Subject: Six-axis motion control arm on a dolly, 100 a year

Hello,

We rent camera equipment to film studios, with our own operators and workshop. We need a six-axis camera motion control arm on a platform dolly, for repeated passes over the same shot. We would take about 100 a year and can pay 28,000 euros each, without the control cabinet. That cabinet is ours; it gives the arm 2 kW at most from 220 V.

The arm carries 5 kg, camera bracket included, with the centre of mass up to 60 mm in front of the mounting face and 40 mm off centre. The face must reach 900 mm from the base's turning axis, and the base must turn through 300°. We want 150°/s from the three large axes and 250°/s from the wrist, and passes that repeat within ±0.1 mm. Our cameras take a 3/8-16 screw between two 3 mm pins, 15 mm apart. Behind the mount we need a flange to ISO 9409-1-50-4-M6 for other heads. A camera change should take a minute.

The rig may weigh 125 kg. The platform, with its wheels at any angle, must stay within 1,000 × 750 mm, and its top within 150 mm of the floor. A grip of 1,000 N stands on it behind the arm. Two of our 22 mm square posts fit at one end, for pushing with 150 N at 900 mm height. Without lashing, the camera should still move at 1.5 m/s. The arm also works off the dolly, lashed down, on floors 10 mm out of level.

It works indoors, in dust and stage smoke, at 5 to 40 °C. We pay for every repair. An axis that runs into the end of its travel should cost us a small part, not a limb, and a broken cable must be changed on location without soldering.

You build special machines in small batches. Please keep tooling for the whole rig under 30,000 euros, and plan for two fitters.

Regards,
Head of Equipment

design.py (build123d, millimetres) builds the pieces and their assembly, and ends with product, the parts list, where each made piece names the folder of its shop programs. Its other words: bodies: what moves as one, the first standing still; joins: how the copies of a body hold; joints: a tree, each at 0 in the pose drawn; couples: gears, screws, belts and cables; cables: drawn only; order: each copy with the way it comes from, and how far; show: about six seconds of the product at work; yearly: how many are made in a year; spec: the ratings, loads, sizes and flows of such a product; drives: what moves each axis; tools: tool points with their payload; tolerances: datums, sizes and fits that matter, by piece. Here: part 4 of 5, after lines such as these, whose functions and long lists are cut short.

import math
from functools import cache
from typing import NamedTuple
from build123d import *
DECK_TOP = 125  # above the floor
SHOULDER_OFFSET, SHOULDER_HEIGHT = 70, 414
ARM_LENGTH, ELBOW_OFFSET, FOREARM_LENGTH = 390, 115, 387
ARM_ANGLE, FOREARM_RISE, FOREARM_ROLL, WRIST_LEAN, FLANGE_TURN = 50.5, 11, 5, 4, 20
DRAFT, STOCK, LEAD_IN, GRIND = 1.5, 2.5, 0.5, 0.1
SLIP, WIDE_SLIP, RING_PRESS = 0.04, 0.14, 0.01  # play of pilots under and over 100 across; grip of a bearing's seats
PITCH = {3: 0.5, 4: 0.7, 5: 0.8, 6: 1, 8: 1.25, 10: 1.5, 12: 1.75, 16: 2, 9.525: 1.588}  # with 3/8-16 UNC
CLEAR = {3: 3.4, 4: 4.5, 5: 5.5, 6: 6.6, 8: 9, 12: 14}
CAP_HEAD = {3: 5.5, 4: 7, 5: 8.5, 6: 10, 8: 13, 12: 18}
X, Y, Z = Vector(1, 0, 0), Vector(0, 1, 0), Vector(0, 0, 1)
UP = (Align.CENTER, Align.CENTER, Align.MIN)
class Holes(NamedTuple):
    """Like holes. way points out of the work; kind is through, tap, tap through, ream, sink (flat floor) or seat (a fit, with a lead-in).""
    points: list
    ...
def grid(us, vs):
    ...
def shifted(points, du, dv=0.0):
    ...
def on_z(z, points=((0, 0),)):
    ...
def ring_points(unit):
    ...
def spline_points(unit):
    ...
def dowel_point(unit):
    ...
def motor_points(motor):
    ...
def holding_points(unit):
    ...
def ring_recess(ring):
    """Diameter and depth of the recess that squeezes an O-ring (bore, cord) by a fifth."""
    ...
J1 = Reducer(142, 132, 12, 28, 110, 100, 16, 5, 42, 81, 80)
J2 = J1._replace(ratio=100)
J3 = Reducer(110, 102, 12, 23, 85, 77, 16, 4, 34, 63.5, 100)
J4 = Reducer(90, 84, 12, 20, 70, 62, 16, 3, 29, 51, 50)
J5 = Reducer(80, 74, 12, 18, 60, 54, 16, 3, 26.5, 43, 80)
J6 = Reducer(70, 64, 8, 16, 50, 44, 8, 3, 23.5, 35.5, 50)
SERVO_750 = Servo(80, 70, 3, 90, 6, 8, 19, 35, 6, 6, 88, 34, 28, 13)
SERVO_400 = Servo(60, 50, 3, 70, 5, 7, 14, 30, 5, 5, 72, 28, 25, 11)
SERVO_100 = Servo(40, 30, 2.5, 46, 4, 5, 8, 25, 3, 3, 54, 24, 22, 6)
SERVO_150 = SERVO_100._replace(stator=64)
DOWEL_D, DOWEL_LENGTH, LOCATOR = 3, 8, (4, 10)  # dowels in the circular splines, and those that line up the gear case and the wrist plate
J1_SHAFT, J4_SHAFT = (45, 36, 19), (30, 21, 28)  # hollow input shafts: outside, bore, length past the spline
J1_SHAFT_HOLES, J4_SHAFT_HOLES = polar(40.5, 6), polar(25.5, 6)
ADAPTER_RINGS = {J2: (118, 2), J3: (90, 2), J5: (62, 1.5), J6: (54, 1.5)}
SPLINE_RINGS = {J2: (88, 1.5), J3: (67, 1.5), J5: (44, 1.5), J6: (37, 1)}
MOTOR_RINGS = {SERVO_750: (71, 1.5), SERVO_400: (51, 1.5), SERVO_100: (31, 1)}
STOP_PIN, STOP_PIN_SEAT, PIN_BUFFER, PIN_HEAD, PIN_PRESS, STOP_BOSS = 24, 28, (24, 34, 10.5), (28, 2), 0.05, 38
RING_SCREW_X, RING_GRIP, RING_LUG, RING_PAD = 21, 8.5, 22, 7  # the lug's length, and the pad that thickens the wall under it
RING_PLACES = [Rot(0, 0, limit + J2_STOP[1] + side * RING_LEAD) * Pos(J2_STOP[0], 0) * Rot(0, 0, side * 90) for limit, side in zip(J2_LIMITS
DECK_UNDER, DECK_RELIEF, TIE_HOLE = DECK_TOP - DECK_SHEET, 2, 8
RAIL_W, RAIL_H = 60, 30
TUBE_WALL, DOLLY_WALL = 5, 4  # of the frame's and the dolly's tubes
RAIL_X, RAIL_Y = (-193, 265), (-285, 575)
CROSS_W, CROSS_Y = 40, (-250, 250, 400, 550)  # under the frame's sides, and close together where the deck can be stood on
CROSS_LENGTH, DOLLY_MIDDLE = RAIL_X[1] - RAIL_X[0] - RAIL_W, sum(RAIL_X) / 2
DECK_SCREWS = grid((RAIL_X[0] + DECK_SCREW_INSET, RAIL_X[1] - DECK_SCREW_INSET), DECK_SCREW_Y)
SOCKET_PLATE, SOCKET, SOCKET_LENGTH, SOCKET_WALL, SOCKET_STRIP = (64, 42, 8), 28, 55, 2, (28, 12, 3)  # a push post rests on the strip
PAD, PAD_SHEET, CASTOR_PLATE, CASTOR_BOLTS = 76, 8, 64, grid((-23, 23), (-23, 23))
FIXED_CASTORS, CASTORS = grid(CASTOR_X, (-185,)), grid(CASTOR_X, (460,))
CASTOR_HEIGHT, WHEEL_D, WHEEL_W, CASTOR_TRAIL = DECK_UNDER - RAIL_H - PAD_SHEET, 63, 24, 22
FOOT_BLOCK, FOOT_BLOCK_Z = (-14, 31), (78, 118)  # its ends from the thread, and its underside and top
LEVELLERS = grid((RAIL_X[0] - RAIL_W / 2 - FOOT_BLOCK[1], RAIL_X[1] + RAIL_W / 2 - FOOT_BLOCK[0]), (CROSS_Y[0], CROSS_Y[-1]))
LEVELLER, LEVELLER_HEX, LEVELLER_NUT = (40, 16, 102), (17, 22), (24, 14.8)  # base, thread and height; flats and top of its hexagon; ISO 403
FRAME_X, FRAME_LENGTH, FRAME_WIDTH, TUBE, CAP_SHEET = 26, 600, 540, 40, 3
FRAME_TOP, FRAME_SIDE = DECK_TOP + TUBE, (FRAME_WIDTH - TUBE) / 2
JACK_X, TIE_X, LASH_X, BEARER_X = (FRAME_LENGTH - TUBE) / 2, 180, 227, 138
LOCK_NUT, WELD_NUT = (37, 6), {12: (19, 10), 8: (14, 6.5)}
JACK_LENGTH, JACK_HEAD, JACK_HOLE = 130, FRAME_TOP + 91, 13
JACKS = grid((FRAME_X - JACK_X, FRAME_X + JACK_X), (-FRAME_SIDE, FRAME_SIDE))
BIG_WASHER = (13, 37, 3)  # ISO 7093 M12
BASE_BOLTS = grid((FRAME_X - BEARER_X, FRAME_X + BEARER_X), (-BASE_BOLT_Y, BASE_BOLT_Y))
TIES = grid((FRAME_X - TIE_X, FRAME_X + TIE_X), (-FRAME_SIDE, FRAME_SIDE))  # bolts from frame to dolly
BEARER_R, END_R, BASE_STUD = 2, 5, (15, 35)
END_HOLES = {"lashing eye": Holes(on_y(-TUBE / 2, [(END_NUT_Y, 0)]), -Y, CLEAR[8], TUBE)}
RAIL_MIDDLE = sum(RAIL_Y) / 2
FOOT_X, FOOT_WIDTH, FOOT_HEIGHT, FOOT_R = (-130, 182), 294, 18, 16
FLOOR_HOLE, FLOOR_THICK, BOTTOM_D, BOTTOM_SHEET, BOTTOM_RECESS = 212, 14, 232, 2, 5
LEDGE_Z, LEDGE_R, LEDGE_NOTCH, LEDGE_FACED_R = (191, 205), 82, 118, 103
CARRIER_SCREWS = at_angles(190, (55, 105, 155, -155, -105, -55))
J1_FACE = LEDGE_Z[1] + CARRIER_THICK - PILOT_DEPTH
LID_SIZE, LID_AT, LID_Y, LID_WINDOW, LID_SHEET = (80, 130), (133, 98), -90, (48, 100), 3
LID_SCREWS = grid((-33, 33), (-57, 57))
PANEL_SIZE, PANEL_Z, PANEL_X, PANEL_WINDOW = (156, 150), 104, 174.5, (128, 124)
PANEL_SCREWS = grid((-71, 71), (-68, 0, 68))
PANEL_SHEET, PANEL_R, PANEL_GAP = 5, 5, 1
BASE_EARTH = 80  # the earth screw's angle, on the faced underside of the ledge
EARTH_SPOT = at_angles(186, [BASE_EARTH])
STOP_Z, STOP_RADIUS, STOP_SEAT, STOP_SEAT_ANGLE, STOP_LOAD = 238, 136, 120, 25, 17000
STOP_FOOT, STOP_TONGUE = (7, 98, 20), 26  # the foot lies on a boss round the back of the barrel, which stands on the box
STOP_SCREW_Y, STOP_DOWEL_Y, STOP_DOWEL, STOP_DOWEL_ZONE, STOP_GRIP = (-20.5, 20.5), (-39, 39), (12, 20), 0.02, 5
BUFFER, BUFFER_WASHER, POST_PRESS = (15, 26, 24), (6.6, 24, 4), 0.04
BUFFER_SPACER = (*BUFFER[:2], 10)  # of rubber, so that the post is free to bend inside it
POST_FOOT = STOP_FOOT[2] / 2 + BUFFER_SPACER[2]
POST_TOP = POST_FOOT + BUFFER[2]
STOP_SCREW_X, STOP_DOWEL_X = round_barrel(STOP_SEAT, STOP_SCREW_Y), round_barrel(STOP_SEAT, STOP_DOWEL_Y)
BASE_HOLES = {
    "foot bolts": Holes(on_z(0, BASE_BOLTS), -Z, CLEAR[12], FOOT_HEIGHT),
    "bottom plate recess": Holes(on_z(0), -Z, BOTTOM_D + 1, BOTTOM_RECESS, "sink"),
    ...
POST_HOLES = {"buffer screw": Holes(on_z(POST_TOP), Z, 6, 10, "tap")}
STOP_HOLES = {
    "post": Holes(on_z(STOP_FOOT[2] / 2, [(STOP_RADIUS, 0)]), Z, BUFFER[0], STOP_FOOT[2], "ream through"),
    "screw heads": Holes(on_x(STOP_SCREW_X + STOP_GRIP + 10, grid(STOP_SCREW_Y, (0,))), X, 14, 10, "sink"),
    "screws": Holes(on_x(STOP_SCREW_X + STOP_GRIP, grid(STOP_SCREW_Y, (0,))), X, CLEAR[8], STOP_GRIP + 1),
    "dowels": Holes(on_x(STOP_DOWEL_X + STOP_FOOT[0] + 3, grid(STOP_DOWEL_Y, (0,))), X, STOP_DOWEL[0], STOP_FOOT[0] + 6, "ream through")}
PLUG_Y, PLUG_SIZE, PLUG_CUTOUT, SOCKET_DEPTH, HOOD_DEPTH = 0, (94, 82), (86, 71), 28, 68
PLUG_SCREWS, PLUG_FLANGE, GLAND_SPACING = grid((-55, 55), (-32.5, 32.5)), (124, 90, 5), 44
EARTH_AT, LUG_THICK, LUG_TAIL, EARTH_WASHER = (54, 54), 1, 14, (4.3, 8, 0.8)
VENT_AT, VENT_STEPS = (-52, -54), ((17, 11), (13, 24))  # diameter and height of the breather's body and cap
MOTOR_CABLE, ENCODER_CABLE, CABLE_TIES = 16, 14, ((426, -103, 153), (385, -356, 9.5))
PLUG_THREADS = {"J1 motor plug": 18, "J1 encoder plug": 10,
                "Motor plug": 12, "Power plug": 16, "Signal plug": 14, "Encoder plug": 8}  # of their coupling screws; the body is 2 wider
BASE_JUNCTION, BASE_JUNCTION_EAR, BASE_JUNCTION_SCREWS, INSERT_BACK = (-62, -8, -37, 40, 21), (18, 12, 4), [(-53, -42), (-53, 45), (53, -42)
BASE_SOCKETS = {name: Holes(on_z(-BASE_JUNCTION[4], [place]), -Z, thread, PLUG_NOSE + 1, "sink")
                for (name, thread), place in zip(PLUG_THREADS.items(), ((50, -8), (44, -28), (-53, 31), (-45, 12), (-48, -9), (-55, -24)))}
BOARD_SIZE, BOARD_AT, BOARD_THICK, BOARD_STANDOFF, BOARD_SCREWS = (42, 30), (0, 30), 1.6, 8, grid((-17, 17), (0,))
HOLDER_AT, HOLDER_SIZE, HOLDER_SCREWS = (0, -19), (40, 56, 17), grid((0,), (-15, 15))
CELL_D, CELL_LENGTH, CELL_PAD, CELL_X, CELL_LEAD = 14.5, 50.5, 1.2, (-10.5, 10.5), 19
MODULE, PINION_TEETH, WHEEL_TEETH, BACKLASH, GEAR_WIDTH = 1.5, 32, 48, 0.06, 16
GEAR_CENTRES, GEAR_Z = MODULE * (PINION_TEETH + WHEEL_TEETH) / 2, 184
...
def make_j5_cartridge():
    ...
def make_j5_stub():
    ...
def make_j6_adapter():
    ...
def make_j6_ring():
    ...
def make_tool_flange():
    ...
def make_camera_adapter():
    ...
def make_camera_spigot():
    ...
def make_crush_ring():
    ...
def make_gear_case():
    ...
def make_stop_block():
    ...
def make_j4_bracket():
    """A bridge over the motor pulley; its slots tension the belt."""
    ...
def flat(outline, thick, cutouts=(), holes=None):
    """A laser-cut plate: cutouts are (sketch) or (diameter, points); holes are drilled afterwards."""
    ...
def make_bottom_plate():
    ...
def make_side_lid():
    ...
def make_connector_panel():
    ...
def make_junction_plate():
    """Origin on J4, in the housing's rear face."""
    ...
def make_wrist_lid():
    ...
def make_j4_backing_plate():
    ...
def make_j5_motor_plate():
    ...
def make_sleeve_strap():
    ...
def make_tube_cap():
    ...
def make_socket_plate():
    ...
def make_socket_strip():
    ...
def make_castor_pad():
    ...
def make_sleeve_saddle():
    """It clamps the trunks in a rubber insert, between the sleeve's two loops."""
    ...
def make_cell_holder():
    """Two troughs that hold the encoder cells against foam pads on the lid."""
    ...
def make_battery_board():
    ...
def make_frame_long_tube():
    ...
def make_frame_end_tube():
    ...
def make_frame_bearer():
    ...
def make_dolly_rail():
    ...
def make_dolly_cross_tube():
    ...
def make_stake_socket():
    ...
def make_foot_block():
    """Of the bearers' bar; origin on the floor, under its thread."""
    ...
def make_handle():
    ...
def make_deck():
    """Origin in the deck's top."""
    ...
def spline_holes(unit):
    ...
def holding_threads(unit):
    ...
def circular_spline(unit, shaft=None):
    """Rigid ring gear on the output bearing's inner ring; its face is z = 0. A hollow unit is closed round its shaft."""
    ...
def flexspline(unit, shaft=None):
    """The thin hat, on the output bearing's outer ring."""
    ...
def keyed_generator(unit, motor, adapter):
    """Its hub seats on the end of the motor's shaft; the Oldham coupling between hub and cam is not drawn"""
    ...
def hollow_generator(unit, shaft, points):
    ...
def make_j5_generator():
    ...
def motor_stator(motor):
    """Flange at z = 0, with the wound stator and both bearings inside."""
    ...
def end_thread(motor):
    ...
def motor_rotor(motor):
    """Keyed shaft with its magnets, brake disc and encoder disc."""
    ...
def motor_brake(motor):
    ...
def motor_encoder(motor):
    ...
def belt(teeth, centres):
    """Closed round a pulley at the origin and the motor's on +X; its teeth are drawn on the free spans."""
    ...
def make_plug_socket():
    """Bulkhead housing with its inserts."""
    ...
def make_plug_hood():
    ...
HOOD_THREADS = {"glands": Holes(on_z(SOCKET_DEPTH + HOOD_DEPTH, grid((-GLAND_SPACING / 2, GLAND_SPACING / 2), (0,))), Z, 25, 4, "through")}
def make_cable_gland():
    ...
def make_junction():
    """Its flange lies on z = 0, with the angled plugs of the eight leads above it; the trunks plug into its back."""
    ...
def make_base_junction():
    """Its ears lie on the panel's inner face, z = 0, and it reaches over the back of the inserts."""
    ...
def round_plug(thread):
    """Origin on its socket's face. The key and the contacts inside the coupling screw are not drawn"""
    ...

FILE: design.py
def make_wrist_junction():
    """Four plugs, and between the middle two a post for the tie that clamps their leads."""
    with BuildPart() as junction:
        add(prism(rounded(WRIST_JUNCTION[0] + 17, WRIST_JUNCTION[1] - 4, 3.5) + rounded(*WRIST_JUNCTION[:2], 2), 0, WRIST_JUNCTION[2]))
        with Locations(*grid(WRIST_PLUGS, (0,))):
            Box(*LEAD_PLUG, align=UP)
        Box(2, LEAD_D[0], WRIST_TIE_Z + 4 - WRIST_FLOOR, align=UP)
        bore({"screws": Holes(on_z(WRIST_JUNCTION[2], WRIST_JUNCTION_SCREWS), Z, CLEAR[3], WRIST_JUNCTION[2])})
    return junction.part


def castor_fork(trail):
    """Top plate at z = 0. A swivel castor's wheel and brake pedal trail toward +Y."""
    axle, side = WHEEL_D / 2 - CASTOR_HEIGHT, WHEEL_W / 2
    cheek = hull([(-4, -14, 3), (trail, axle, 9), (14, -14, 3)] if trail else [(-24, -3, 2), (0, axle, 9), (24, -3, 2)])
    with BuildPart() as fork:
        add(prism(rounded(CASTOR_PLATE, CASTOR_PLATE, 6), 0, -3))
        add([prism(cheek, sign * (side + 0.5), sign * (side + 3), ALONG_X) for sign in (-1, 1)])
        add(prism(circle(4, (trail, axle)), -side - 6, side + 6, ALONG_X))
        if trail:
            add(tube(0, 46, -17, -3))
            add(prism(hull([(18, -14, 1.5), (72, -22, 1.5)]), -side, side, ALONG_X))
        bore({"screws": Holes(on_z(0, CASTOR_BOLTS), Z, CLEAR[6], 3)})
    return fork.part


def make_levelling_foot():
    """Its ball joint and its rubber pad, 2 thick, are drawn as one with the spindle"""
    (base, thread, height), (flats, top) = LEVELLER, LEVELLER_HEX
    with BuildPart() as foot:
        add(turned([(0, 0), (base / 2, 0), (base / 2, 5), (thread / 2, 13), (thread / 2, height, 1), (0, height)]))
        add(hexagon(flats, 13, top))
    return foot.part


def make_plunger_body():
    """Origin under its collar, with the thread toward -Z."""
    with BuildPart() as body:
        add(tube(PLUNGER_PIN[0] + SLIP, PLUNGER[0], -PLUNGER[1], 0))
        add(hexagon(PLUNGER_COLLAR[0], 0, PLUNGER_COLLAR[1], PLUNGER_PIN[0] + SLIP))
    return body.part


def make_plunger_pin():
    (pin, stroke), (knob, height), seat = PLUNGER_PIN, PLUNGER_KNOB, PLUNGER_COLLAR[1]
    return turned([(0, -PLUNGER[1] - stroke), (pin / 2, -PLUNGER[1] - stroke, 0.3), (pin / 2, seat), (knob / 2 - 1.5, seat), (knob / 2, seat + height / 2),
                   (knob / 2, seat + height, LEAD_IN), (0, seat + height)])


def make_breather():
    (body, neck), (cap, top) = VENT_STEPS
    return turned([(0, -PANEL_SHEET), (5, -PANEL_SHEET), (5, 0), (body / 2, 0), (body / 2, neck, 1), (cap / 2, neck), (cap / 2, top, 1), (0, top)])


def make_castor_wheel():
    return turned([(4.03, -WHEEL_W / 2), (WHEEL_D / 2, -WHEEL_W / 2, 3), (WHEEL_D / 2, WHEEL_W / 2, 3), (4.03, WHEEL_W / 2)])


def hexagon(flats, z0, z1, bore_d=0):
    with BuildPart() as nut:
        with BuildSketch(Plane.XY.offset(z0)):
            RegularPolygon(flats / 2, 6, major_radius=False)
            if bore_d:
                Circle(bore_d / 2, mode=Mode.SUBTRACT)
        extrude(amount=z1 - z0)
    return nut.part


@cache
def screw(standard, d, length):
    """Origin under the head, or on top of a countersunk one, shank toward -Z."""
    with BuildPart() as part:
        add(turned([(0, -length), (d / 2, -length, min(0.12 * d, 0.6)), (d / 2, 0), (0, 0)]))
        if standard == "ISO4017":
            add(hexagon(1.5 * d, 0, 0.625 * d))
        elif standard == "ISO10642":
            add(turned([(0, -0.62 * d), (d / 2, -0.62 * d), (1.12 * d, 0), (0, 0)]))
            add(hexagon(d / 1.5, -0.4 * d, 0), mode=Mode.SUBTRACT)
        else:
            r, high = (CAP_HEAD[d] / 2, d) if standard == "ISO4762" else ({3: 2.85, 4: 3.8, 8: 7}[d], 0.55 * d)
            crown = [(r, high, d / 10)] if standard == "ISO4762" else [(r, 0.15 * high), (0.9 * r, 0.4 * high), (0.42 * r, high)]
            add(turned([(0, 0), (r, 0), *crown, (0, high)]))
            add(hexagon((0.8 if standard == "ISO4762" else 0.625) * d, 0.45 * high, high), mode=Mode.SUBTRACT)
    return part.part


def set_screw(d, length, cone=False):
    with BuildPart() as part:
        add(turned([(0, -length), (d / 2, -length, (0.38 if cone else 0.12) * d), (d / 2, 0), (0, 0)]))
        add(hexagon(d / 2, -2, 0), mode=Mode.SUBTRACT)
    return part.part


def make_camera_screw():
    """Origin under the head, shank toward +Z."""
    (d, length), (head, high) = CAMERA_SCREW, CAMERA_SCREW_HEAD
    with BuildPart() as part:
        add(turned([(0, -high), (head / 2, -high, 0.4), (head / 2, 0), (d / 2, 0), (d / 2, length, 0.8), (0, length)]))
        add(hexagon(4.76, -high, -2), mode=Mode.SUBTRACT)
    return part.part


def make_buffer_washer():
    bore_d, outside, thick = BUFFER_WASHER
    return turned([(bore_d / 2, 0), (outside / 2, 0), (outside / 2, thick, LEAD_IN), (6.72, thick), (bore_d / 2, thick - 6.72 + bore_d / 2)])


def make_input_seal():
    """The lip runs on the shaft; the case stands a little over its bore."""
    lip, outside, width = INPUT_SEAL
    return turned([(lip / 2 + 0.8, 0), (outside / 2 + 0.1, 0), (outside / 2 + 0.1, width, 0.3), (outside / 2 - 1.2, width), (outside / 2 - 1.2, 1.2),
                   (lip / 2 + 1.2, 1.2), (lip / 2 + 0.8, width - 0.6), (lip / 2, width - 0.6), (lip / 2, width - 1.2)])


def dowel(d, length):
    return turned([(0, 0), (d / 2, 0, d / 10), (d / 2, length, d / 10), (0, length)])


def o_ring(ring):
    with BuildPart() as part:
        Torus((ring[0] + ring[1]) / 2, ring[1] / 2)
    return part.part


def bearing_rings(bearing):
    bore_d, inner, outside, width = bearing
    track = lambda gap: [(inner / 2 + gap, width * 0.3 + gap), (inner / 2 - 0.5 + gap, width / 2), (inner / 2 + gap, width * 0.7 - gap)]
    return (turned([(bore_d / 2, 0), (inner / 2, 0), *track(0), (inner / 2, width), (bore_d / 2, width)]),
            turned([(inner / 2 + 0.03, 0.3), (outside / 2 - 1.5, 0.3), (outside / 2 - 1.5, 0), (outside / 2, 0), (outside / 2, width),
                    (outside / 2 - 1.5, width), (outside / 2 - 1.5, width - 0.3),
                    (inner / 2 + 0.03, width - 0.3), *track(0.03)[::-1]]))


def make_board_spacer():
    with BuildPart() as spacer:
        add(hexagon(5.5, 0, BOARD_STANDOFF))
        add(tube(0, 3, -LID_SHEET, 0))
        add(tube(0, 3, 1.5, BOARD_STANDOFF), mode=Mode.SUBTRACT)
    return spacer.part


def make_cell_pad():
    return prism(rounded(10, CELL_LENGTH - 2, 1), 0, CELL_PAD)


def slit_insert(outside, z0, z1, cables):
    """A rubber plug round cables (diameter, x, y)."""
    with BuildPart() as insert:
        add(tube(0, outside, z0, z1))
        add([prism(circle(d / 2 + 0.2, (x, y)), z0, z1) for d, x, y in cables], mode=Mode.SUBTRACT)
    return insert.part


TRUNKS = [(*trunk, 0) for trunk in (POWER_TRUNK, SIGNAL_TRUNK)]
# The leads of J5 and J6 in the bundle through J4: diameter, and place across the forearm (Y, Z)
WRIST_LEADS = [(LEAD_D[k % 2], y * LEAD_PITCH, z * LEAD_PITCH) for k, (y, z) in enumerate(grid((1, -1), (-1, 1)))]


def make_stub_bush():
    """Its four fingers snap into the chamfer at the stub's inner end."""
    r, edge = STUB_BORE / 2 - 0.05, STUB_END - STUB_FLANGE[1] + 1
    with BuildPart() as bush:
        add(turned([(BUSH_BORE / 2, edge - 2.5), (r - 0.4, edge - 2.5), (r + 0.45, edge - 0.8), (r + 0.45, edge - 0.45), (r, edge), (r, 0), (12, 0), (12, 1.2),
                    (BUSH_BORE / 2, 1.2, 0.6)]))
        with Locations((0, 0, edge - 2.5)), PolarLocations(0, 2, angular_range=180):
            Box(2 * STUB_BORE, 2, 14, align=UP, mode=Mode.SUBTRACT)
    return bush.part


def cable_tie(first, second, width, thick):
    """Round two cables (x, diameter), with its head over the first."""
    loop = lambda out: hull([(x, 0, d / 2 + out) for x, d in (first, second)])
    head = rounded(1.5 * width, width, width / 5, (first[0], first[1] / 2 + 0.6 * width))
    return prism(loop(thick) + head - loop(0), -width / 2, width / 2)


def p_clip(bore_d, reach, thread):
    """It stands on z = 0, round a bundle along X."""
    r = bore_d / 2 + CLIP_THICK
    with BuildPart() as clip:
        add(prism(circle(r - 0.1, (0, r)), -CLIP_WIDTH / 2, CLIP_WIDTH / 2, ALONG_X))
        add(prism(between(-CLIP_WIDTH / 2, CLIP_WIDTH / 2, 0, reach + thread, 0.5), 0, CLIP_THICK))
        add(prism(circle(bore_d / 2, (0, r)), -CLIP_WIDTH, CLIP_WIDTH, ALONG_X), mode=Mode.SUBTRACT)
        bore({"screw": Holes(on_z(CLIP_THICK, [(0, reach)]), Z, CLEAR[thread], CLIP_THICK)})
    return clip.part


def make_earth_lug():
    return flat(hull([(0, 0, 4), (0, -LUG_TAIL, 2.5)]), LUG_THICK, [(4.3, [(0, 0)])])



FLIP = Rot(180, 0, 0)
BASE = Pos(0, 0, FRAME_TOP)
TURRET = BASE * Pos(-SHOULDER_OFFSET, 0, SHOULDER_HEIGHT) * Rot(90, 0, 0)
ARM = TURRET * Rot(0, 0, ARM_ANGLE)
ELBOW = ARM * Pos(ARM_LENGTH, 0, 0) * Rot(0, 0, -ARM_ANGLE - FOREARM_RISE)
FOREARM = ELBOW * Pos(-FOREARM_LENGTH, ELBOW_OFFSET, 0) * Rot(-FOREARM_ROLL, 0, 0)
WRIST = FOREARM * Rot(0, 0, WRIST_LEAN)
HAND = WRIST * Rot(90, 0, 0)
FLANGE = HAND * Rot(0, 0, FLANGE_TURN)
PANEL = BASE * ALONG_X.location * Pos(0, PANEL_Z, PANEL_X)
LID = BASE * Plane.XZ.location * Pos(*LID_AT, -LID_Y)
STOP = BASE * Pos(0, 0, STOP_Z)
CASE = BASE * Pos(0, 0, CASE_Z)
CARRIER = BASE * Pos(0, 0, LEDGE_Z[1])
J4_LINE = ELBOW * Pos(0, ELBOW_OFFSET, 0) * ALONG_X.location  # Z to the rear along J4, Y toward the upper arm
REAR = ELBOW * ALONG_X.location * Pos(0, 0, ELBOW_X[1])
BRACKET = J4_LINE * Pos(0, -J4_CENTRES, J4_PAD + BACKING_SHEET)
STRAP = ARM * Pos(STRAP_X, 0, ARM_FRONT)
GLANDS = [TURRET * Pos(*TURRET_GLAND, GLAND_SEAT), ELBOW * Pos(*ELBOW_GLAND, GLAND_SEAT) * Rot(0, 0, 90)]
SIDE_COVERS = [FOREARM * Pos(0, 0, FOREARM_SIDE), FOREARM * Pos(0, 0, -FOREARM_SIDE) * FLIP]
PLUG = PANEL * Pos(0, PLUG_Y, PANEL_SHEET)
BOARD = LID * Pos(*BOARD_AT, -BOARD_STANDOFF) * Rot(0, 180, 0)
HOLDER = LID * Pos(*HOLDER_AT, 0) * Rot(0, 180, 0)
CAPS = [ARM * Pos(x, 0, HUB_FLOOR) for x in (0, ARM_LENGTH)]
EARTH_SEATS = [PANEL * Pos(*EARTH_AT, 0) * Rot(0, 180, 0), BASE * Pos(*EARTH_SPOT[0], LEDGE_Z[0]) * Rot(0, 0, BASE_EARTH) * Rot(0, 180, 0),
               ARM * Pos(*ARM_EARTH, EARTH_PAD) * Rot(0, 0, -90)]
LUGS = [seat * Pos(0, 0, EARTH_WASHER[2]) for seat in EARTH_SEATS]
CLIPS = [CASE * Pos(*HARNESS_AT, 0) * Rot(0, 180, 0), FOREARM * Pos(COIL_X[1], CLIP_SCREW[1], CLIP_SEAT) * Rot(0, 0, -90),
         TURRET * Pos(*TURRET_CLIP_AT, TURRET_CLIP_SEAT) * Rot(0, 0, -90)]
CRUSH_RINGS = [TURRET * place * Pos(0, 0, GLAND_SEAT) for place in RING_PLACES]
POST = STOP * Pos(STOP_RADIUS, 0, 0)
CATCH = FLANGE * Plane((0, PLUNGER_FLAT, CAMERA_MIDDLE), x_dir=X, z_dir=Y).location
JUNCTION_SEAT = REAR * Pos(ELBOW_OFFSET, 0, 0)
ELBOW_JUNCTION = REAR * Pos(*JUNCTION_AT, JUNCTION_PLATE[2])
J6_JUNCTION = WRIST * Pos(0, WRIST_JUNCTION_Y, WRIST_FLOOR)
J6_LID = WRIST * Pos(0, WRIST_Y[1] - WRIST_LID[2], WRIST_LID_Z) * Rot(-90, 0, 0)
SADDLE_AXIS = STRAP * Plane((0, SADDLE_Y, STRAP_SIZE[2] + SLEEVE_D / 2), x_dir=Z, z_dir=X).location
TIE_PLACES = [Plane(CABLE_TIES[0], x_dir=(3, -2, 1.5), z_dir=(0.25, -0.3, -0.9)).location, Plane(CABLE_TIES[1], x_dir=(4, -3, 0), z_dir=(-3, -4, 0)).location]
CASTOR_PLACES = [Pos(x, y, CASTOR_HEIGHT) for x, y in (FIXED_CASTORS[0], CASTORS[0], FIXED_CASTORS[1], CASTORS[1])]

# Reducers: the circular spline's face, and the flexspline as its link has turned it.
SPLINE_1 = BASE * Pos(0, 0, J1_FACE) * FLIP
SPLINE_2, HAT_2 = ARM * Pos(0, 0, J2_FACE), TURRET * Pos(0, 0, J2_FACE)
SPLINE_3, HAT_3 = ARM * Pos(ARM_LENGTH, 0, J3_FACE), ELBOW * Pos(0, 0, J3_FACE)
SPLINE_4, HAT_4 = J4_LINE * Pos(0, 0, J4_FACE), FOREARM * ALONG_X.location * Pos(0, 0, FOREARM_LENGTH + J4_FACE)
SPLINE_5, HAT_5 = FOREARM * Pos(0, 0, J5_FACE) * FLIP, WRIST * Pos(0, 0, J5_FACE) * FLIP
SPLINE_6, HAT_6 = FLANGE * Pos(0, 0, J6_FACE), HAND * Pos(0, 0, J6_FACE)
DOWELLED = {"J1": (SPLINE_1, J1), "J2": (SPLINE_2, J2), "J3": (SPLINE_3, J3), "J4": (SPLINE_4, J4), "J6": (SPLINE_6, J6)}

# Motors: the flange, with the sockets toward +Y.
MOTOR_1 = CASE * Pos(GEAR_CENTRES, 0, 0)
MOTOR_2 = TURRET * Pos(0, 0, J2_SEAT) * Rot(0, 0, 180)
MOTOR_3 = ELBOW * Pos(0, 0, J3_SEAT) * Rot(0, 0, -90)
MOTOR_4 = BRACKET * Pos(0, 0, BRACKET_HEIGHT) * Rot(0, 180, 0)
MOTOR_5 = FOREARM * Pos(J5_CENTRES, 0, J5_LEDGE) * FLIP * Rot(0, 0, -90)
MOTOR_6 = HAND * Pos(0, 0, WRIST_END)
ROTOR_1 = MOTOR_1 * Rot(0, 0, 180 / PINION_TEETH)
PINION = ROTOR_1 * Pos(0, 0, GEAR_Z - CASE_Z)
MOTOR_PULLEYS = [motor * Pos(0, 0, PULLEY_SET) for motor in (MOTOR_4, MOTOR_5)]
J4_PULLEY = SPLINE_4 * Pos(0, 0, J4_SHAFT[2])
J5_SHAFT = FOREARM * Pos(0, 0, J5_BELT_Z)


def at(frame, z, points=((0, 0),)):
    return [frame * Pos(x, y, z) for x, y in points]


def under(frame, z, points=((0, 0),)):
    return [place * FLIP for place in at(frame, z, points)]


def into(frame, holes, grip=0.0):
    """Screws that go into these holes, through that much metal before them."""
    return [frame * Plane(p + holes.way * grip, z_dir=holes.way).location for p in holes.points]


def sockets(plug):
    """Where plugs of that name go in: at the base, and for the trunks at the elbow too."""
    return into(PANEL, BASE_SOCKETS[plug]) + (into(ELBOW_JUNCTION, ELBOW_SOCKETS[plug]) if plug in ELBOW_SOCKETS else [])


def motor_screws(frame, motor):
    return under(frame, -motor.flange, motor_points(motor))


def end_screw(frame, motor):
    return at(frame, motor.shaft_length + 0.5 * motor.end_screw + 1)


def ring_screws(frame, unit, points=None):
    return at(frame, unit.ring_width - unit.length, points or ring_points(unit))


# Cap screws are of class 12.9 with zinc flake. All but the jack and earth screws and the grease plugs are set with medium thread locker,
# and so is the index plunger; the camera's lock screws have a nylon patch.
CAP, BUTTON, M4_WASHER = "ISO4762", "ISO7380", (4.3, 9, 0.8)
SCREWS = {  # standard, thread, length, body, places
    "Castor screw": (CAP, 6, 10, "ground", [p for castor in CASTOR_PLACES for p in under(castor, -3, CASTOR_BOLTS)]),
    "Deck screw": (BUTTON, 8, 16, "ground", at(Pos(), DECK_TOP, DECK_SCREWS)),
    "Tie bolt": (CAP, 6, 20, "ground", at(Pos(), DECK_TOP + TUBE_WALL, TIES)),
    "Jack screw": ("ISO4017", 12, JACK_LENGTH, "ground", at(Pos(), JACK_HEAD, JACKS)),
    "Bottom plate screw": (BUTTON, 4, 8, "ground", into(BASE, BASE_HOLES["bottom plate screws"], BOTTOM_SHEET)),
    "Lid screw": (CAP, 4, 10, "ground", at(LID, LID_SHEET, LID_SCREWS)),
    "Panel screw": (CAP, 4, 12, "ground", at(PANEL, PANEL_SHEET, PANEL_SCREWS)),
    "Plug screw": (CAP, 5, 10, "ground", at(PLUG, PLUG_FLANGE[2], PLUG_SCREWS)),
    "Base junction screw": (CAP, 3, 8, "ground", under(PANEL, -BASE_JUNCTION_EAR[2], BASE_JUNCTION_SCREWS)),
    "Board screw": (CAP, 3, 6, "ground", at(BOARD, BOARD_THICK, BOARD_SCREWS)),
    "Holder screw": (CAP, 3, 20, "ground", at(HOLDER, HOLDER_SIZE[2], HOLDER_SCREWS)),
    "Earth screw": (CAP, 4, 8, "ground", [p for lug in LUGS[:2] for p in at(lug, LUG_THICK)]),
    "Stop block screw": (CAP, 8, 16, "ground", into(STOP, STOP_HOLES["screws"])),
    "Buffer screw": ("ISO10642", 6, 12, "ground", into(POST, POST_HOLES["buffer screw"], BUFFER_WASHER[2])),
    "Carrier screw": (CAP, 8, 25, "ground", under(BASE, LEDGE_Z[0], CARRIER_SCREWS)),
    "J1 spline screw": (CAP, 5, 20, "ground", under(CARRIER, 0, spline_points(J1))),
    "Gear case screw": (CAP, 5, 55, "ground", under(CASE, 0, CASE_SCREWS[:-1])),
    "Harness clip screw": (CAP, 5, 55, "ground", under(CASE, -CLIP_THICK, CASE_SCREWS[-1:])),
    "J1 motor screw": (CAP, 6, 16, "ground", motor_screws(MOTOR_1, SERVO_750)),
    "J1 wheel screw": (CAP, 3, 20, "J1 input", under(BASE, GEAR_Z, J1_SHAFT_HOLES)),
    "J1 ring screw": (CAP, 5, 40, "turret", ring_screws(SPLINE_1, J1)),
    "Dog screw": (CAP, 8, 70, "turret", into(TURRET, TURRET_HOLES["dog screw"], DOG_LENGTH - 9)),
    "Crush ring screw": (CAP, 5, 16, "turret", into(TURRET, TURRET_HOLES["ring screws"], RING_GRIP)),
    "Turret clip screw": (BUTTON, 4, 8, "turret", into(TURRET, TURRET_HOLES["clip screw"], CLIP_THICK)),
    "J2 ring screw": (CAP, 5, 55, "turret", ring_screws(HAT_2, J2)),
    "J2 adapter screw": (CAP, 3, 25, "turret", under(TURRET, J2_SEAT, holding_points(J2))),
    "J2 motor screw": (CAP, 6, 16, "turret", motor_screws(MOTOR_2, SERVO_750)),
    "Shoulder cover screw": (CAP, 4, 12, "turret", into(TURRET, TURRET_HOLES["cover screws"], COVER_FLANGE)),
    "Turret gland screw": (BUTTON, 4, 12, "turret", at(GLANDS[0], GLAND_THICK, GLAND_SCREWS)),
    "J2 end screw": (CAP, 6, 16, "J2 rotor", end_screw(MOTOR_2, SERVO_750)),
    "J2 spline screw": (CAP, 5, 30, "upper arm", at(ARM, HUB_FLOOR, spline_points(J2))),
    "J3 spline screw": (CAP, 4, 25, "upper arm", at(ARM, HUB_FLOOR, shifted(spline_points(J3), ARM_LENGTH))),
    "Grease plug": (CAP, 4, 8, "upper arm", at(ARM, HUB_FLOOR + M4_WASHER[2], GREASE_PLUGS)),
    "Arm earth screw": (BUTTON, 4, 8, "upper arm", at(LUGS[2], LUG_THICK)),
    "Strap screw": (CAP, 4, 10, "upper arm", at(STRAP, STRAP_SIZE[2], grid((0,), STRAP_Y))),
    "Saddle screw": (CAP, 4, 16, "upper arm", at(STRAP, STRAP_SIZE[2] + COVER_FLANGE, grid((0,), (SADDLE_Y - SADDLE_SPAN / 2, SADDLE_Y + SADDLE_SPAN / 2)))),
    "J3 ring screw": (CAP, 4, 45, "elbow", ring_screws(HAT_3, J3)),
    "J3 adapter screw": (CAP, 3, 20, "elbow", under(ELBOW, J3_SEAT, holding_points(J3))),
    "J3 motor screw": (CAP, 5, 14, "elbow", motor_screws(MOTOR_3, SERVO_400)),
    "Elbow cover screw": (CAP, 3, 10, "elbow", into(ELBOW, ELBOW_HOLES["motor cover screws"], COVER_FLANGE)),
    "Elbow gland screw": (BUTTON, 4, 12, "elbow", at(GLANDS[1], GLAND_THICK, GLAND_SCREWS)),
    "J4 spline screw": (CAP, 3, 30, "elbow", at(J4_LINE, J4_PAD + BACKING_SHEET, spline_points(J4))),
    "Bracket screw": (CAP, 4, 35, "elbow", at(BRACKET, BRACKET_HEIGHT + M4_WASHER[2], grid((-BRACKET_LEG, BRACKET_LEG), (0,)))),
    "J4 motor screw": (CAP, 4, 10, "elbow", motor_screws(MOTOR_4, SERVO_150)),
    "Junction screw": (CAP, 4, 12, "elbow", at(ELBOW_JUNCTION, JUNCTION_FLANGE, JUNCTION_SCREWS)),
    "Rear cover screw": (CAP, 4, 20, "elbow", at(REAR, REAR_LUG, REAR_SCREWS)),
    "J3 end screw": (CAP, 5, 14, "J3 rotor", end_screw(MOTOR_3, SERVO_400)),

    "J4 pulley screw": (CAP, 3, 16, "J4 input", into(J4_PULLEY, J4_PULLEY_HOLES["shaft screws"])),
    "J4 ring screw": (CAP, 3, 25, "forearm", ring_screws(HAT_4, J4)),
    "J5 spline screw": (CAP, 3, 16, "forearm", under(FOREARM, -FOREARM_SIDE, spline_points(J5))),
    "Stub screw": (CAP, 3, 10, "forearm", into(SIDE_COVERS[0], STUB_HOLES["screws"])),
    "Lead clip screw": (BUTTON, 4, 8, "forearm", into(FOREARM, FOREARM_HOLES["clip screw"], CLIP_THICK)),
    "J5 motor screw": (CAP, 4, 10, "forearm", motor_screws(MOTOR_5, SERVO_100)),
    "Motor plate screw": (CAP, 4, 12, "forearm", into(FOREARM, FOREARM_HOLES["motor plate screws"], J5_PLATE[2] + M4_WASHER[2])),
    "Side cover screw": (CAP, 4, 12, "forearm", [p for cover in SIDE_COVERS for p in at(cover, COVER_FLANGE, SIDE_COVER_SCREWS)]),
    "J5 shaft screw": (CAP, 3, 35, "J5 input", under(J5_SHAFT, 2.5)),
    "J5 ring screw": (CAP, 3, 25, "wrist", ring_screws(HAT_5, J5, [(x, -y) for x, y in J5_RING_SCREWS])),
    "Wrist plate screw": (CAP, 4, 12, "wrist", into(WRIST, WRIST_HOLES["plate screws"], SIDE_PLATE)),
    "Wrist junction screw": (CAP, 3, 8, "wrist", at(J6_JUNCTION, WRIST_JUNCTION[2], WRIST_JUNCTION_SCREWS)),
    "Wrist lid screw": (BUTTON, 3, 8, "wrist", at(J6_LID, WRIST_LID[2], WRIST_LID_SCREWS)),
    "J6 motor screw": (CAP, 4, 10, "wrist", motor_screws(MOTOR_6, SERVO_100)),
    "J6 ring screw": (CAP, 3, 35, "wrist", into(HAND, J6_RING_HOLES["screws"])),
    "J6 end screw": (CAP, 3, 8, "J6 rotor", end_screw(MOTOR_6, SERVO_100)),
    "Flange screw": (CAP, 3, 16, "flange", into(FLANGE, FLANGE_HOLES["spline screws"])),
    "Camera adapter screw": (CAP, 6, 10, "flange", into(FLANGE, CAMERA_HOLES["screws"]))}


def screws(name):
    return [place * screw(*SCREWS[name][:3]) for place in SCREWS[name][4]]


def each(places, piece):
    return [place * piece for place in places]


def plugs(name):
    return each(sockets(name), round_plug(PLUG_THREADS[name]))


def washer(size):
    return tube(*size[:2], 0, size[2])


def ring_seat(ring):
    """An O-ring's middle lies this far from the face that it seals against."""
    return ring_recess(ring)[1] / 2


if __name__ == "__main__":
    frame, across = Pos(FRAME_X, 0, DECK_TOP + TUBE / 2), Rot(0, 0, 90)
    rail_z, corners = DECK_UNDER - RAIL_H / 2, grid((-JACK_X, JACK_X), (-FRAME_SIDE, FRAME_SIDE))
    sides = [frame * Rot(0, 0, turn) * Pos(0, -FRAME_SIDE, 0) for turn in (0, 180)]
    eyes = [side * Pos(x, -TUBE / 2, 0) * Rot(90, 0, 0) for side in sides for x in (-LASH_X, LASH_X)]
    eyes += [p for x in (-JACK_X, JACK_X) for p in into(frame * Pos(x, 0, 0) * across, END_HOLES["lashing eye"])]
    inner_6800, outer_6800 = bearing_rings(BEARING_6800)
    inner_6805, outer_6805 = bearing_rings(BEARING_6805)
    assembly = Compound(children=[
        *each([Pos(RAIL_X[0], RAIL_MIDDLE, rail_z) * across, Pos(RAIL_X[1], RAIL_MIDDLE, rail_z) * across.inverse()], make_dolly_rail()),  # Dolly rail
        *each([Pos(DOLLY_MIDDLE, y, rail_z) for y in CROSS_Y], make_dolly_cross_tube()),  # Dolly cross tube
        *each(at(Pos(), 0, LEVELLERS), make_foot_block()),  # Foot block
        *each(at(Pos(), 0, LEVELLERS), make_levelling_foot()),  # Levelling foot
        *each(under(Pos(), FOOT_BLOCK_Z[0], LEVELLERS), hexagon(LEVELLER_NUT[0], 0, LEVELLER_NUT[1], LEVELLER[1])),  # Foot lock nut
        *each(CASTOR_PLACES, make_castor_pad()),  # Castor pad
        *each([Pos(x, RAIL_Y[0], DECK_TOP - SOCKET_PLATE[1] / 2) * Rot(90, 0, 0) for x in RAIL_X], make_socket_plate()),  # Socket plate
        *each([Pos(x, RAIL_Y[0] - SOCKET_PLATE[2] - SOCKET / 2, DECK_TOP - 4 - SOCKET_LENGTH / 2) * Rot(0, 90, 0) for x in RAIL_X], make_stake_socket()),  # Stake socket
        *each([Pos(x, RAIL_Y[0] - SOCKET_PLATE[2] - SOCKET / 2, DECK_TOP - 4 - SOCKET_LENGTH - SOCKET_STRIP[2]) for x in RAIL_X], make_socket_strip()),  # Socket strip
        *each(CASTOR_PLACES[1::2], castor_fork(CASTOR_TRAIL)),  # Castor fork
        *each([Pos(x, y + CASTOR_TRAIL, WHEEL_D / 2) * Rot(0, 90, 0) for x, y in CASTORS], make_castor_wheel()),  # Castor wheel
        *each(CASTOR_PLACES[::2], castor_fork(0)),  # Fixed castor fork
        *each([Pos(x, y, WHEEL_D / 2) * Rot(0, 90, 0) for x, y in FIXED_CASTORS], make_castor_wheel()),  # Fixed castor wheel
        *screws("Castor screw"),  # Castor screw
        Pos(0, 0, DECK_TOP) * make_deck(),  # Deck-1
        *screws("Deck screw"),  # Deck screw
        *each(under(Pos(), DECK_UNDER - DOLLY_WALL, DECK_SCREWS), hexagon(13, 0, 6.8, 8)),  # Deck nut
        *each(sides, make_frame_long_tube()),  # Frame long tube
        *each([frame * Pos(x, 0, 0) * across for x in (-JACK_X, JACK_X)], make_frame_end_tube()),  # Frame end tube
        *each([frame * Pos(x, 0, 0) * across for x in (-BEARER_X, BEARER_X)], make_frame_bearer()),  # Frame bearer
        *each([side * Rot(0, turn, 0) * Pos(0, 0, FRAME_LENGTH / 2 - CAP_SHEET) for side in sides for turn in (-90, 90)], make_tube_cap()),  # Tube cap
        *each([side * Pos(0, 0, TUBE / 2) for side in sides], make_handle()),  # Handle
        *each(at(frame, TUBE / 2, corners), hexagon(WELD_NUT[12][0], 0, WELD_NUT[12][1], 12)),  # Jack nut
        *each(eyes, hexagon(WELD_NUT[8][0], 0, WELD_NUT[8][1], 8)),  # Lashing nut
        *each(at(frame, TUBE / 2 + WELD_NUT[12][1], corners), make_jack_lock_nut()),  # Jack lock nut
        *screws("Jack screw"),  # Jack screw
        *screws("Tie bolt"),  # Tie bolt
        *each(under(Pos(), DECK_UNDER - DOLLY_WALL, TIES), hexagon(10, 0, 5.2, 6)),  # Tie nut
        BASE * make_base(),  # Base-1
        *each(at(BASE, -BASE_STUD[0], BASE_BOLTS), dowel(12, sum(BASE_STUD))),  # Base bolt
        *each(at(BASE, FOOT_HEIGHT, BASE_BOLTS), washer(BIG_WASHER)),  # Base washer
        *each(at(BASE, FOOT_HEIGHT + BIG_WASHER[2], BASE_BOLTS), hexagon(18, 0, 10.8, 12)),  # Base nut
        BASE * Pos(0, 0, BOTTOM_RECESS - BOTTOM_SHEET) * make_bottom_plate(),  # Bottom plate-1
        *screws("Bottom plate screw"),  # Bottom plate screw
        LID * make_side_lid(),  # Side lid-1
        *screws("Lid screw"),  # Lid screw
        PANEL * make_connector_panel(),  # Connector panel-1
        *screws("Panel screw"),  # Panel screw
        PLUG * make_plug_socket(),  # Plug socket-1
        PLUG * make_plug_hood(),  # Plug hood-1
        *each(into(PLUG, HOOD_THREADS["glands"]), make_cable_gland()),  # Cable gland
        *screws("Plug screw"),  # Plug screw
        PANEL * Pos(*VENT_AT, PANEL_SHEET) * make_breather(),  # Breather-1
        PANEL * make_base_junction(),  # Base junction-1
        *screws("Base junction screw"),  # Base junction screw
        *plugs("Power plug"),  # Power plug
        *plugs("Signal plug"),  # Signal plug
        *plugs("Motor plug"),  # Motor plug
        *plugs("Encoder plug"),  # Encoder plug
        *plugs("J1 motor plug"),  # J1 motor plug
        *plugs("J1 encoder plug"),  # J1 encoder plug
        *each(TIE_PLACES, cable_tie((MOTOR_CABLE / 2, MOTOR_CABLE), (-ENCODER_CABLE / 2, ENCODER_CABLE), 4.8, 1.2)),  # Cable tie
        *each(under(LID, 0, shifted(BOARD_SCREWS, *BOARD_AT)), make_board_spacer()),  # Board spacer
        BOARD * make_battery_board(),  # Battery board-1
        *screws("Board screw"),  # Board screw
        HOLDER * make_cell_holder(),  # Cell holder-1
        *each(at(HOLDER, 0, grid(CELL_X, (0,))), make_cell_pad()),  # Cell pad
        *each([HOLDER * Pos(x, 0, CELL_PAD + CELL_D / 2) * Rot(90, 0, 0) for x in CELL_X], tube(0, CELL_D, -CELL_LENGTH / 2, CELL_LENGTH / 2)),  # Encoder cell
        *screws("Holder screw"),  # Holder screw
        *each(EARTH_SEATS, washer(EARTH_WASHER)),  # Earth washer
        *each(LUGS, make_earth_lug()),  # Earth lug
        *screws("Earth screw"),  # Earth screw
        STOP * make_stop_block(),  # Stop block-1
        *screws("Stop block screw"),  # Stop block screw
        *each([STOP * Pos(STOP_DOWEL_X - STOP_DOWEL[1] / 2, y, 0) * Rot(0, 90, 0) for y in STOP_DOWEL_Y], dowel(*STOP_DOWEL)),  # Stop dowel
        POST * make_stop_post(),  # Stop post-1
        POST * Pos(0, 0, STOP_FOOT[2] / 2) * washer(BUFFER_SPACER),  # Buffer spacer-1
        POST * Pos(0, 0, POST_FOOT) * washer(BUFFER),  # Stop buffer-1
        POST * Pos(0, 0, POST_TOP) * make_buffer_washer(),  # Buffer washer-1
        *screws("Buffer screw"),  # Buffer screw
        CARRIER * make_j1_carrier(),  # J1 carrier-1
        *screws("Carrier screw"),  # Carrier screw
        SPLINE_1 * circular_spline(J1, J1_SHAFT),  # J1 circular spline-1
        SPLINE_1 * flexspline(J1, J1_SHAFT),  # J1 flexspline-1
        SPLINE_1 * hollow_generator(J1, J1_SHAFT, J1_SHAFT_HOLES),  # J1 wave generator-1
        *each([p for spline, unit in DOWELLED.values() for p in at(spline, -DOWEL_LENGTH / 2, dowel_point(unit))], dowel(DOWEL_D, DOWEL_LENGTH)),  # Spline dowel
        *screws("J1 spline screw"),  # J1 spline screw
        *screws("J1 ring screw"),  # J1 ring screw
        BASE * Pos(0, 0, GEAR_Z) * make_j1_wheel(),  # J1 wheel-1
        *screws("J1 wheel screw"),  # J1 wheel screw
        PINION * make_j1_pinion(),  # J1 pinion-1
        PINION * Pos(key_top(SERVO_750) + 5, 0, -PINION_HUB[1] / 2) * Rot(0, 90, 0) * set_screw(5, 5),  # Pinion set screw-1
        CASE * make_gear_case(),  # Gear case-1
        CASE * make_cable_tube(),  # Cable tube-1
        *each(at(CASE, CASE_HEIGHT - LOCATOR[1] / 2, CASE_DOWELS) + at(WRIST, WRIST_Z[1] - LOCATOR[1] / 2, SIDE_PLATE_DOWELS), dowel(*LOCATOR)),  # Locating dowel
        *screws("Gear case screw"),  # Gear case screw
        CLIPS[0] * p_clip(*HARNESS_CLIP),  # Harness clip-1
        *screws("Harness clip screw"),  # Harness clip screw
        *each([MOTOR_1, MOTOR_2], motor_stator(SERVO_750)),  # Servo 750 stator
        *each([ROTOR_1, MOTOR_2], motor_rotor(SERVO_750)),  # Servo 750 rotor
        *each([MOTOR_1, MOTOR_2], motor_brake(SERVO_750)),  # Servo 750 brake
        *each([MOTOR_1, MOTOR_2], motor_encoder(SERVO_750)),  # Servo 750 encoder
        *each([motor * Pos(0, 0, ring_seat(MOTOR_RINGS[SERVO_750])) for motor in (MOTOR_1, MOTOR_2)], o_ring(MOTOR_RINGS[SERVO_750])),  # Servo 750 seal
        *screws("J1 motor screw"),  # J1 motor screw
        TURRET * make_turret(),  # Turret-1
        into(TURRET, TURRET_HOLES["dog screw"])[0] * make_stop_dog(),  # Stop dog-1
        *screws("Dog screw"),  # Dog screw
        *each(CRUSH_RINGS, make_crush_ring()),  # Crush ring
        *screws("Crush ring screw"),  # Crush ring screw
        CLIPS[2] * p_clip(*TURRET_CLIP),  # Turret clip-1
        *screws("Turret clip screw"),  # Turret clip screw
        TURRET * Pos(0, 0, J2_SEAT) * make_j2_adapter(),  # J2 adapter-1
        HAT_2 * Pos(0, 0, ring_seat(ADAPTER_RINGS[J2]) - J2.length) * o_ring(ADAPTER_RINGS[J2]),  # J2 adapter seal-1
        SPLINE_2 * circular_spline(J2),  # J2 circular spline-1
        HAT_2 * flexspline(J2),  # J2 flexspline-1
        HAT_2 * Rot(0, 0, 180) * keyed_generator(J2, SERVO_750, J2_ADAPTER),  # J2 wave generator-1
        *screws("J2 ring screw"),  # J2 ring screw
        *screws("J2 adapter screw"),  # J2 adapter screw
        *screws("J2 motor screw"),  # J2 motor screw
        *screws("J2 end screw"),  # J2 end screw
        TURRET * Pos(0, 0, TURRET_FAR) * make_shoulder_cover(),  # Shoulder cover-1
        *screws("Shoulder cover screw"),  # Shoulder cover screw
        *each(GLANDS, make_sleeve_gland()),  # Sleeve gland
        *each(GLANDS, slit_insert(INSERT_SEAT + 1.6, *INSERT_Z, TRUNKS)),  # Gland insert
        *screws("Turret gland screw"),  # Turret gland screw
        ARM * make_upper_arm(),  # Upper arm-1
        *each(at(ARM, ARM_BACK, STOP_PINS), make_stop_pin()),  # Stop pin
        *each(under(ARM, ARM_BACK, STOP_PINS), washer(PIN_BUFFER)),  # Pin buffer
        SPLINE_2 * Pos(0, 0, ring_seat(SPLINE_RINGS[J2])) * o_ring(SPLINE_RINGS[J2]),  # J2 hub seal-1
        SPLINE_3 * Pos(0, 0, ring_seat(SPLINE_RINGS[J3])) * o_ring(SPLINE_RINGS[J3]),  # J3 hub seal-1
        *screws("J2 spline screw"),  # J2 spline screw
        *screws("J3 spline screw"),  # J3 spline screw
        *each(at(ARM, HUB_FLOOR, GREASE_PLUGS), washer(M4_WASHER)),  # Grease plug washer
        *screws("Grease plug"),  # Grease plug
        CAPS[0] * make_shoulder_cap(),  # Shoulder cap-1
        CAPS[0] * Pos(0, 0, sum(CAP_GROOVE) / 2) * o_ring(CAP_RINGS[0]),  # Shoulder cap seal-1
        CAPS[1] * make_elbow_cap(),  # Elbow cap-1
        CAPS[1] * Pos(0, 0, sum(CAP_GROOVE) / 2) * o_ring(CAP_RINGS[1]),  # Elbow cap seal-1
        *screws("Arm earth screw"),  # Arm earth screw
        STRAP * make_sleeve_strap(),  # Sleeve strap-1
        STRAP * Pos(0, SADDLE_Y, STRAP_SIZE[2]) * make_sleeve_saddle(),  # Sleeve saddle-1
        SADDLE_AXIS * slit_insert(SLEEVE_D + 1.6, -SADDLE_WIDTH / 2, SADDLE_WIDTH / 2, TRUNKS),  # Saddle insert-1
        *screws("Strap screw"),  # Strap screw
        *screws("Saddle screw"),  # Saddle screw
        ELBOW * make_elbow_housing(),  # Elbow housing-1
        ELBOW * Pos(0, 0, J3_SEAT) * make_j3_adapter(),  # J3 adapter-1
        HAT_3 * Pos(0, 0, ring_seat(ADAPTER_RINGS[J3]) - J3.length) * o_ring(ADAPTER_RINGS[J3]),  # J3 adapter seal-1
        SPLINE_3 * circular_spline(J3),  # J3 circular spline-1
        HAT_3 * flexspline(J3),  # J3 flexspline-1
        HAT_3 * Rot(0, 0, -90) * keyed_generator(J3, SERVO_400, J3_ADAPTER),  # J3 wave generator-1
        MOTOR_3 * motor_stator(SERVO_400),  # Servo 400 stator-1
        MOTOR_3 * motor_rotor(SERVO_400),  # Servo 400 rotor-1
        MOTOR_3 * motor_brake(SERVO_400),  # Servo 400 brake-1
        MOTOR_3 * motor_encoder(SERVO_400),  # Servo 400 encoder-1
        MOTOR_3 * Pos(0, 0, ring_seat(MOTOR_RINGS[SERVO_400])) * o_ring(MOTOR_RINGS[SERVO_400]),  # Servo 400 seal-1
        *screws("J3 ring screw"),  # J3 ring screw
        *screws("J3 adapter screw"),  # J3 adapter screw
        *screws("J3 motor screw"),  # J3 motor screw
        *screws("J3 end screw"),  # J3 end screw
        ELBOW * Pos(0, 0, ELBOW_FAR) * make_elbow_motor_cover(),  # Elbow motor cover-1
        *screws("Elbow cover screw"),  # Elbow cover screw
        *screws("Elbow gland screw"),  # Elbow gland screw
        SPLINE_4 * circular_spline(J4, J4_SHAFT),  # J4 circular spline-1
        HAT_4 * flexspline(J4, J4_SHAFT),  # J4 flexspline-1
        SPLINE_4 * hollow_generator(J4, J4_SHAFT, J4_SHAFT_HOLES),  # J4 wave generator-1
        J4_LINE * Pos(0, 0, J4_PAD) * make_j4_backing_plate(),  # J4 backing plate-1
        *screws("J4 spline screw"),  # J4 spline screw
        J4_PULLEY * make_j4_pulley(),  # J4 pulley-1
        *screws("J4 pulley screw"),  # J4 pulley screw
        J4_PULLEY * Pos(0, 0, PULLEY_FLANGE) * Rot(0, 0, -90) * belt(J4_TEETH, J4_CENTRES),  # J4 belt-1
        BRACKET * make_j4_bracket(),  # J4 bracket-1
        *each(at(BRACKET, BRACKET_HEIGHT, grid((-BRACKET_LEG, BRACKET_LEG), (0,))), washer(M4_WASHER)),  # Bracket washer
        *screws("Bracket screw"),  # Bracket screw
        MOTOR_4 * motor_stator(SERVO_150),  # Servo 150 stator-1
        MOTOR_4 * motor_rotor(SERVO_150),  # Servo 150 rotor-1
        MOTOR_4 * motor_brake(SERVO_150),  # Servo 150 brake-1
        MOTOR_4 * motor_encoder(SERVO_150),  # Servo 150 encoder-1
        *each([MOTOR_5, MOTOR_6], motor_stator(SERVO_100)),  # Servo 100 stator
        *each([MOTOR_5, MOTOR_6], motor_rotor(SERVO_100)),  # Servo 100 rotor
        *each([MOTOR_5, MOTOR_6], motor_brake(SERVO_100)),  # Servo 100 brake
        *each([MOTOR_5, MOTOR_6], motor_encoder(SERVO_100)),  # Servo 100 encoder
        *each(MOTOR_PULLEYS, make_motor_pulley()),  # Motor pulley
        *each([pulley * Pos(key_top(SERVO_100) + 4, 0, PULLEY_HUB[1] / 2) * Rot(0, 90, 0) for pulley in MOTOR_PULLEYS], set_screw(4, 4)),  # Pulley set screw
        *screws("J4 motor screw"),  # J4 motor screw
        REAR * make_rear_cover(),  # Rear cover-1
        JUNCTION_SEAT * make_junction_plate(),  # Junction plate-1
        JUNCTION_SEAT * slit_insert(GROMMET_SEAT + 1.2, *GROMMET_Z, WRIST_LEADS),  # Lead grommet-1
        ELBOW_JUNCTION * make_junction(),  # Harness junction-1
        *screws("Junction screw"),  # Junction screw
        *screws("Rear cover screw"),  # Rear cover screw
        FOREARM * make_forearm(),  # Forearm-1
        HAT_4 * Pos(0, 0, -J4.length - LINER[4]) * make_j4_liner(),  # J4 liner-1
        *screws("J4 ring screw"),  # J4 ring screw
        SPLINE_5 * circular_spline(J5),  # J5 circular spline-1
        HAT_5 * flexspline(J5),  # J5 flexspline-1
        SPLINE_5 * make_j5_generator(),  # J5 wave generator-1
        FOREARM * Pos(0, 0, CARTRIDGE_Z) * make_j5_cartridge(),  # J5 cartridge-1
        *each([FOREARM * Pos(0, 0, z) for z in J5_BEARING_Z], outer_6800),  # Input bearing outer ring
        *each([FOREARM * Pos(0, 0, z) for z in J5_BEARING_Z], inner_6800),  # Input bearing inner ring

        FOREARM * Pos(0, 0, J5_BEARING_Z[0] - INPUT_SPACER[2]) * washer(INPUT_SPACER),  # Input spacer-1
        FOREARM * Pos(0, 0, CARTRIDGE_Z + CARTRIDGE_BOSS[1]) * make_input_seal(),  # Input seal-1
        J5_SHAFT * make_j5_input_shaft(),  # J5 input shaft-1
        J5_SHAFT * make_belt_flange(),  # Belt flange-1
        *screws("J5 shaft screw"),  # J5 shaft screw
        SPLINE_5 * Pos(0, 0, ring_seat(SPLINE_RINGS[J5])) * o_ring(SPLINE_RINGS[J5]),  # J5 hub seal-1
        *screws("J5 spline screw"),  # J5 spline screw
        under(FOREARM, J5_FACE + DOWEL_LENGTH / 2, J5_DOWEL)[0] * dowel(DOWEL_D, J5_DOWEL_LENGTH),  # J5 dowel-1
        J5_SHAFT * belt(J5_TEETH, J5_CENTRES),  # J5 belt-1
        FOREARM * Pos(J5_CENTRES, 0, J5_LEDGE - J5_PLATE[2]) * make_j5_motor_plate(),  # J5 motor plate-1
        *screws("J5 motor screw"),  # J5 motor screw
        *each(into(FOREARM, FOREARM_HOLES["motor plate screws"], J5_PLATE[2]), washer(M4_WASHER)),  # Motor plate washer
        *screws("Motor plate screw"),  # Motor plate screw
        SIDE_COVERS[0] * make_j5_stub(),  # J5 stub-1
        SIDE_COVERS[0] * Pos(0, 0, STUB_FLANGE[1]) * make_stub_bush(),  # Stub bush-1
        *screws("Stub screw"),  # Stub screw
        CLIPS[1] * p_clip(*LEAD_CLIP),  # Lead clip-1
        *screws("Lead clip screw"),  # Lead clip screw
        *each(SIDE_COVERS, make_side_cover()),  # Side cover
        *screws("Side cover screw"),  # Side cover screw
        WRIST * make_wrist_body(),  # Wrist body-1
        WRIST * Pos(0, 0, J5_SEAT + ring_seat(ADAPTER_RINGS[J5])) * o_ring(ADAPTER_RINGS[J5]),  # J5 seal-1
        *screws("J5 ring screw"),  # J5 ring screw
        WRIST * Pos(0, 0, WRIST_Z[1]) * make_wrist_plate(),  # Wrist plate-1
        WRIST * Pos(0, 0, WRIST_BEARING_Z) * outer_6805,  # Wrist bearing outer ring-1
        WRIST * Pos(0, 0, WRIST_BEARING_Z) * inner_6805,  # Wrist bearing inner ring-1
        *screws("Wrist plate screw"),  # Wrist plate screw
        J6_JUNCTION * make_wrist_junction(),  # Wrist junction-1
        *screws("Wrist junction screw"),  # Wrist junction screw
        WRIST * Pos(0, WRIST_JUNCTION_Y, WRIST_TIE_Z) * cable_tie((WRIST_PLUGS[2], LEAD_D[0]), (WRIST_PLUGS[1], LEAD_D[0]), 2.5, 1),  # Wrist tie-1
        J6_LID * make_wrist_lid(),  # Wrist lid-1
        *screws("Wrist lid screw"),  # Wrist lid screw
        MOTOR_6 * make_j6_adapter(),  # J6 adapter-1
        at(MOTOR_6, -J6_DOWEL_DEPTH, J6_DOWEL)[0] * dowel(DOWEL_D, J6_DOWEL_LENGTH),  # J6 dowel-1
        HAT_6 * Pos(0, 0, -J6.length - ring_seat(ADAPTER_RINGS[J6])) * o_ring(ADAPTER_RINGS[J6]),  # J6 seal-1
        SPLINE_6 * circular_spline(J6),  # J6 circular spline-1
        HAT_6 * flexspline(J6),  # J6 flexspline-1
        HAT_6 * keyed_generator(J6, SERVO_100, J6_ADAPTER),  # J6 wave generator-1
        MOTOR_6 * Pos(0, 0, ring_seat(MOTOR_RINGS[SERVO_100])) * o_ring(MOTOR_RINGS[SERVO_100]),  # Servo 100 seal-1
        *screws("J6 motor screw"),  # J6 motor screw
        *screws("J6 end screw"),  # J6 end screw
        HAND * make_j6_ring(),  # J6 ring-1
        *screws("J6 ring screw"),  # J6 ring screw
        FLANGE * make_tool_flange(),  # Tool flange-1
        SPLINE_6 * Pos(0, 0, ring_seat(SPLINE_RINGS[J6])) * o_ring(SPLINE_RINGS[J6]),  # J6 hub seal-1
        *screws("Flange screw"),  # Flange screw
        at(FLANGE, TOOL_FACE - 7, TOOL_DOWEL)[0] * dowel(6, 14),  # Tool dowel-1
        FLANGE * make_camera_adapter(),  # Camera adapter-1
        *screws("Camera adapter screw"),  # Camera adapter screw
        CATCH * make_plunger_body(),  # Plunger body-1
        CATCH * make_plunger_pin(),  # Plunger pin-1
        FLANGE * make_camera_spigot(),  # Camera spigot-1
        *each(at(FLANGE, SPIGOT_Z[1] + PIN_STAND - SPIGOT_PIN[1], SPIGOT_PINS), dowel(*SPIGOT_PIN)),  # Camera pin
        FLANGE * Pos(0, 0, SPIGOT_Z[0]) * make_camera_screw(),  # Camera screw-1
        *each([FLANGE * Plane(mouth + out * (LOCK_SCREW[1] - 0.38 * LOCK_SCREW[0]), z_dir=out).location for mouth, out in zip(DIMPLES, LOCK_WAYS)], set_screw(*LOCK_SCREW, True)),  # Camera lock screw
    ])


# ---------------------------------------------------------------- the product

def folder(name):
    return name.lower().replace(" ", "_")


def threads(table, male=False, pitch=None):
    return [{"male": male, "d": h.d, "pitch": pitch or PITCH[h.d], "from": tuple(p), "to": tuple(p - h.way * h.depth)}
            for h in table.values() if "tap" in h.kind or pitch for p in h.points]


def nut_thread(d, height):
    return threads({"": Holes(on_z(height), Z, d, height, "tap")})


def reducer_pieces(joint, unit, size, kind, grams, input_threads=()):
    name = f"strain wave reducer, size {size}, {unit.ratio}:1, {kind}, with crossed roller bearing and seal"
    return {f"{joint} circular spline": {"bought": name, "material": "alloy steel 42CrMo4", "finish": "steel", "grams": round(0.35 * grams),
                                         "threads": threads(spline_holes(unit))},
            f"{joint} flexspline": {"bought": name, "material": "alloy steel 42CrMo4", "finish": "blackened steel", "grams": round(0.45 * grams),
                                    "threads": threads(holding_threads(unit))},
            f"{joint} wave generator": {"bought": name, "material": "bearing steel 100Cr6", "finish": "steel", "grams": round(0.2 * grams),
                                        "threads": list(input_threads)}}


def servo_pieces(watts, motor, torque, grams):
    name = f"AC servo motor 200 V {watts} W, {torque} N m, 3000 rpm (6000 top), with 24 V brake, absolute encoder and oil seal"
    return {f"Servo {watts} stator": {"bought": name, "material": "aluminium 6063-T6", "finish": "dark grey paint", "grams": round(0.55 * grams)},
            f"Servo {watts} rotor": {"bought": name, "material": "steel C45", "finish": "steel", "grams": round(0.2 * grams),
                                     "threads": threads(end_thread(motor))},
            f"Servo {watts} brake": {"bought": name, "material": "mild steel S235", "finish": "aluminium", "grams": round(0.2 * grams)},
            f"Servo {watts} encoder": {"bought": name, "material": "PBT-GF30", "finish": "black plastic", "grams": round(0.05 * grams)}}


BLACK, STEEL, ALLOY, CAST, SHEET = "black paint", "mild steel S235", "aluminium 6061-T6", "aluminium A356", "aluminium 5052-H32"
